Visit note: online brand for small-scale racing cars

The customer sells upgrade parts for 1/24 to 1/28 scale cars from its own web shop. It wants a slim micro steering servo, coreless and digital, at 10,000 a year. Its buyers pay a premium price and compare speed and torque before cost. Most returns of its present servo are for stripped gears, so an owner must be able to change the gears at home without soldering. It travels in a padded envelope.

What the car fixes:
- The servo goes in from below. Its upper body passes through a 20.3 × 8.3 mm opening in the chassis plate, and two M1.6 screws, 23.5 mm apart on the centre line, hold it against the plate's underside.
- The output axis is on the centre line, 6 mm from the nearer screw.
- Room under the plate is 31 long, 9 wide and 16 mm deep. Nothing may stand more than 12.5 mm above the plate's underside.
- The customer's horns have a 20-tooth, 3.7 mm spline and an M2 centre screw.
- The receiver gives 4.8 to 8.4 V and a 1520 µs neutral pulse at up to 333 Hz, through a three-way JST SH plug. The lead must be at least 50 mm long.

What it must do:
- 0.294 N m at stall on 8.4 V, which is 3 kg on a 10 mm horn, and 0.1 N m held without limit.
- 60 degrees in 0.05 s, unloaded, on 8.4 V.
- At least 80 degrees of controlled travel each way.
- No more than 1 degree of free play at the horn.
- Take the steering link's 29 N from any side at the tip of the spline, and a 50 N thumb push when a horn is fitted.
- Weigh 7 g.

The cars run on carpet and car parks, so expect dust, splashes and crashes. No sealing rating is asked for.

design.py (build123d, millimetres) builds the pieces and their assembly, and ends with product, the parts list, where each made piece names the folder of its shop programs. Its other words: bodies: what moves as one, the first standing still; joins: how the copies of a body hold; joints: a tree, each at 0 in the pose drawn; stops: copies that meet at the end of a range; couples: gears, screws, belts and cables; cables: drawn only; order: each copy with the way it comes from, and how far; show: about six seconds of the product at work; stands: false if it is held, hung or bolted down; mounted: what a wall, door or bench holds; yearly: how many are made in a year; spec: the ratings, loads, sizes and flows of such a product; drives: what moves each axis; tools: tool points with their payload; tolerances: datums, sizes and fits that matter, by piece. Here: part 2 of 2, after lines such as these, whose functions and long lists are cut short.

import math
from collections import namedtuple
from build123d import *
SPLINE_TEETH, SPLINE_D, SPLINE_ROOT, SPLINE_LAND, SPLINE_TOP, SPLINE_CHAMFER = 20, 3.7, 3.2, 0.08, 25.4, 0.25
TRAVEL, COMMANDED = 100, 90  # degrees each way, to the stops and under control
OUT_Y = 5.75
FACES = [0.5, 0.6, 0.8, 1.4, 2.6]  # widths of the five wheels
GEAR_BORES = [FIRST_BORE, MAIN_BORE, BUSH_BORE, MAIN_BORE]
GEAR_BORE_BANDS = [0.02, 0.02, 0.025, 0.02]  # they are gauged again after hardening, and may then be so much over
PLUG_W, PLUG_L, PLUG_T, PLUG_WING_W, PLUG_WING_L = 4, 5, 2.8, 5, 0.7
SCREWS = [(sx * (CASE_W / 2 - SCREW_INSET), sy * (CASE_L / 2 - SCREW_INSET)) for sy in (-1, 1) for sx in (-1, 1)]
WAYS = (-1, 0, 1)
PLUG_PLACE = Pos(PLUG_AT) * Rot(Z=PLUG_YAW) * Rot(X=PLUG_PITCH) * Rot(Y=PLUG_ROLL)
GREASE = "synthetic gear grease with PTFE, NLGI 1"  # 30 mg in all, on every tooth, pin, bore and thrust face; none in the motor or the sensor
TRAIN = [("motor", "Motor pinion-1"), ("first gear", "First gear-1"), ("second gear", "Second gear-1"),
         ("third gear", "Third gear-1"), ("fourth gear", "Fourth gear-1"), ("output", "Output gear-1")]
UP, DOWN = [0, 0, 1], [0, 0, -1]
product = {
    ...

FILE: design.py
    "order": [
        {"put": ["Middle case-1"]},
        {"put": ["Bush-1"], "from": UP, "travel": 4},
        {"put": ["First pin-1", "Main pin-1"], "from": UP, "travel": 4},
        {"put": ["Motor-1", "Motor rotor-1"], "from": DOWN, "travel": 12},  # its boss into the deck, its leads toward the bay
        {"put": ["First washer-1", "Main washer-1"], "from": UP, "travel": 10},
        # Each gear is greased in its bore, on its teeth and on its faces as it goes in
        {"put": ["Motor pinion-1"], "from": UP, "travel": 10, "grease": GREASE},  # onto the shaft's flat, without glue
        {"put": ["First gear-1"], "from": UP, "travel": 10, "grease": GREASE},
        {"put": ["Second gear-1"], "from": UP, "travel": 10, "grease": GREASE},
        {"put": ["Third gear-1"], "from": UP, "travel": 10, "grease": GREASE},  # onto the bush's neck
        {"put": ["Main washer-2"], "from": UP, "travel": 10},
        {"put": ["Fourth gear-1"], "from": UP, "travel": 10, "grease": GREASE},
        {"put": ["Output gear-1"], "from": UP, "travel": 14, "grease": GREASE},  # at neutral: its lug toward the lead
        {"put": ["Stop plate-1"], "from": UP, "travel": 8},  # onto the main pin
        {"group": "lid", "steps": [
            {"put": ["Top case-1"]},
            {"put": ["Bearing outer ring-1", "Bearing inner ring-1"], "from": DOWN, "travel": 10}]},  # pushed home by its outer ring
        {"put": ["@lid"], "from": UP, "travel": 14},  # it slips on without force, and comes off so for a change of gears
        {"put": ["Potentiometer-1", "Potentiometer rotor-1"], "from": DOWN, "travel": 8},  # set to neutral, onto the tail's flat, which stands in view
        {"group": "board with fuse", "steps": [{"put": ["Board-1"]}, {"put": ["Fuse-1"], "from": UP, "travel": 3}]},
        {"put": ["@board with fuse"], "from": DOWN, "travel": 4},  # with the lead on it; the legs and the motor's leads are soldered from below
        {"put": ["Grommet-1"], "from": [0, 1, 0], "travel": 5},  # along the lead, before the plug is on it
        {"put": ["Bottom cover-1"], "from": DOWN, "travel": 7},
        {"put": [f"Case screw-{k + 1}" for k in range(len(SCREWS))], "from": DOWN, "travel": 17},
        {"put": ["Plug-1"], "from": UP, "travel": 5},
        *[{"put": [f"Plug contact-{k + 1}"], "from": list(-Plane(PLUG_PLACE).y_dir), "travel": PLUG_L} for k in range(len(WAYS))],
    ],
    "show": [{"move": {"output": angle}, "seconds": seconds}
             for angle, seconds in ((COMMANDED, 1.2), (-COMMANDED, 2), (30, 1.2), (-20, 0.7), (10, 0.5), (0, 0.4))],
    "tolerances": {copy.removesuffix("-1"): {"features": [{"at": [bore / 2, 0, face], "size": [0, band]}]}
                   for (_, copy), bore, band, face in zip(TRAIN[1:-1], GEAR_BORES, GEAR_BORE_BANDS, FACES)},
    "stands": False,
    "mounted": ["Top case-1"],
    "spec": {"grams": 7, "volts": 8.4, "watts": 10, "mates": [["Output gear-1", "M2"]],
             "loads": [{"joint": "output", "newton_metres": 0.294},
                       {"on": "Output gear-1", "newtons": 29, "way": [1, 0, 0], "at": [0, OUT_Y, SPLINE_TOP]},  # the steering link's pull
                       {"on": "Output gear-1", "newtons": 50, "way": DOWN, "at": [0, OUT_Y, SPLINE_TOP]}]},  # a thumb that pushes the horn on
}
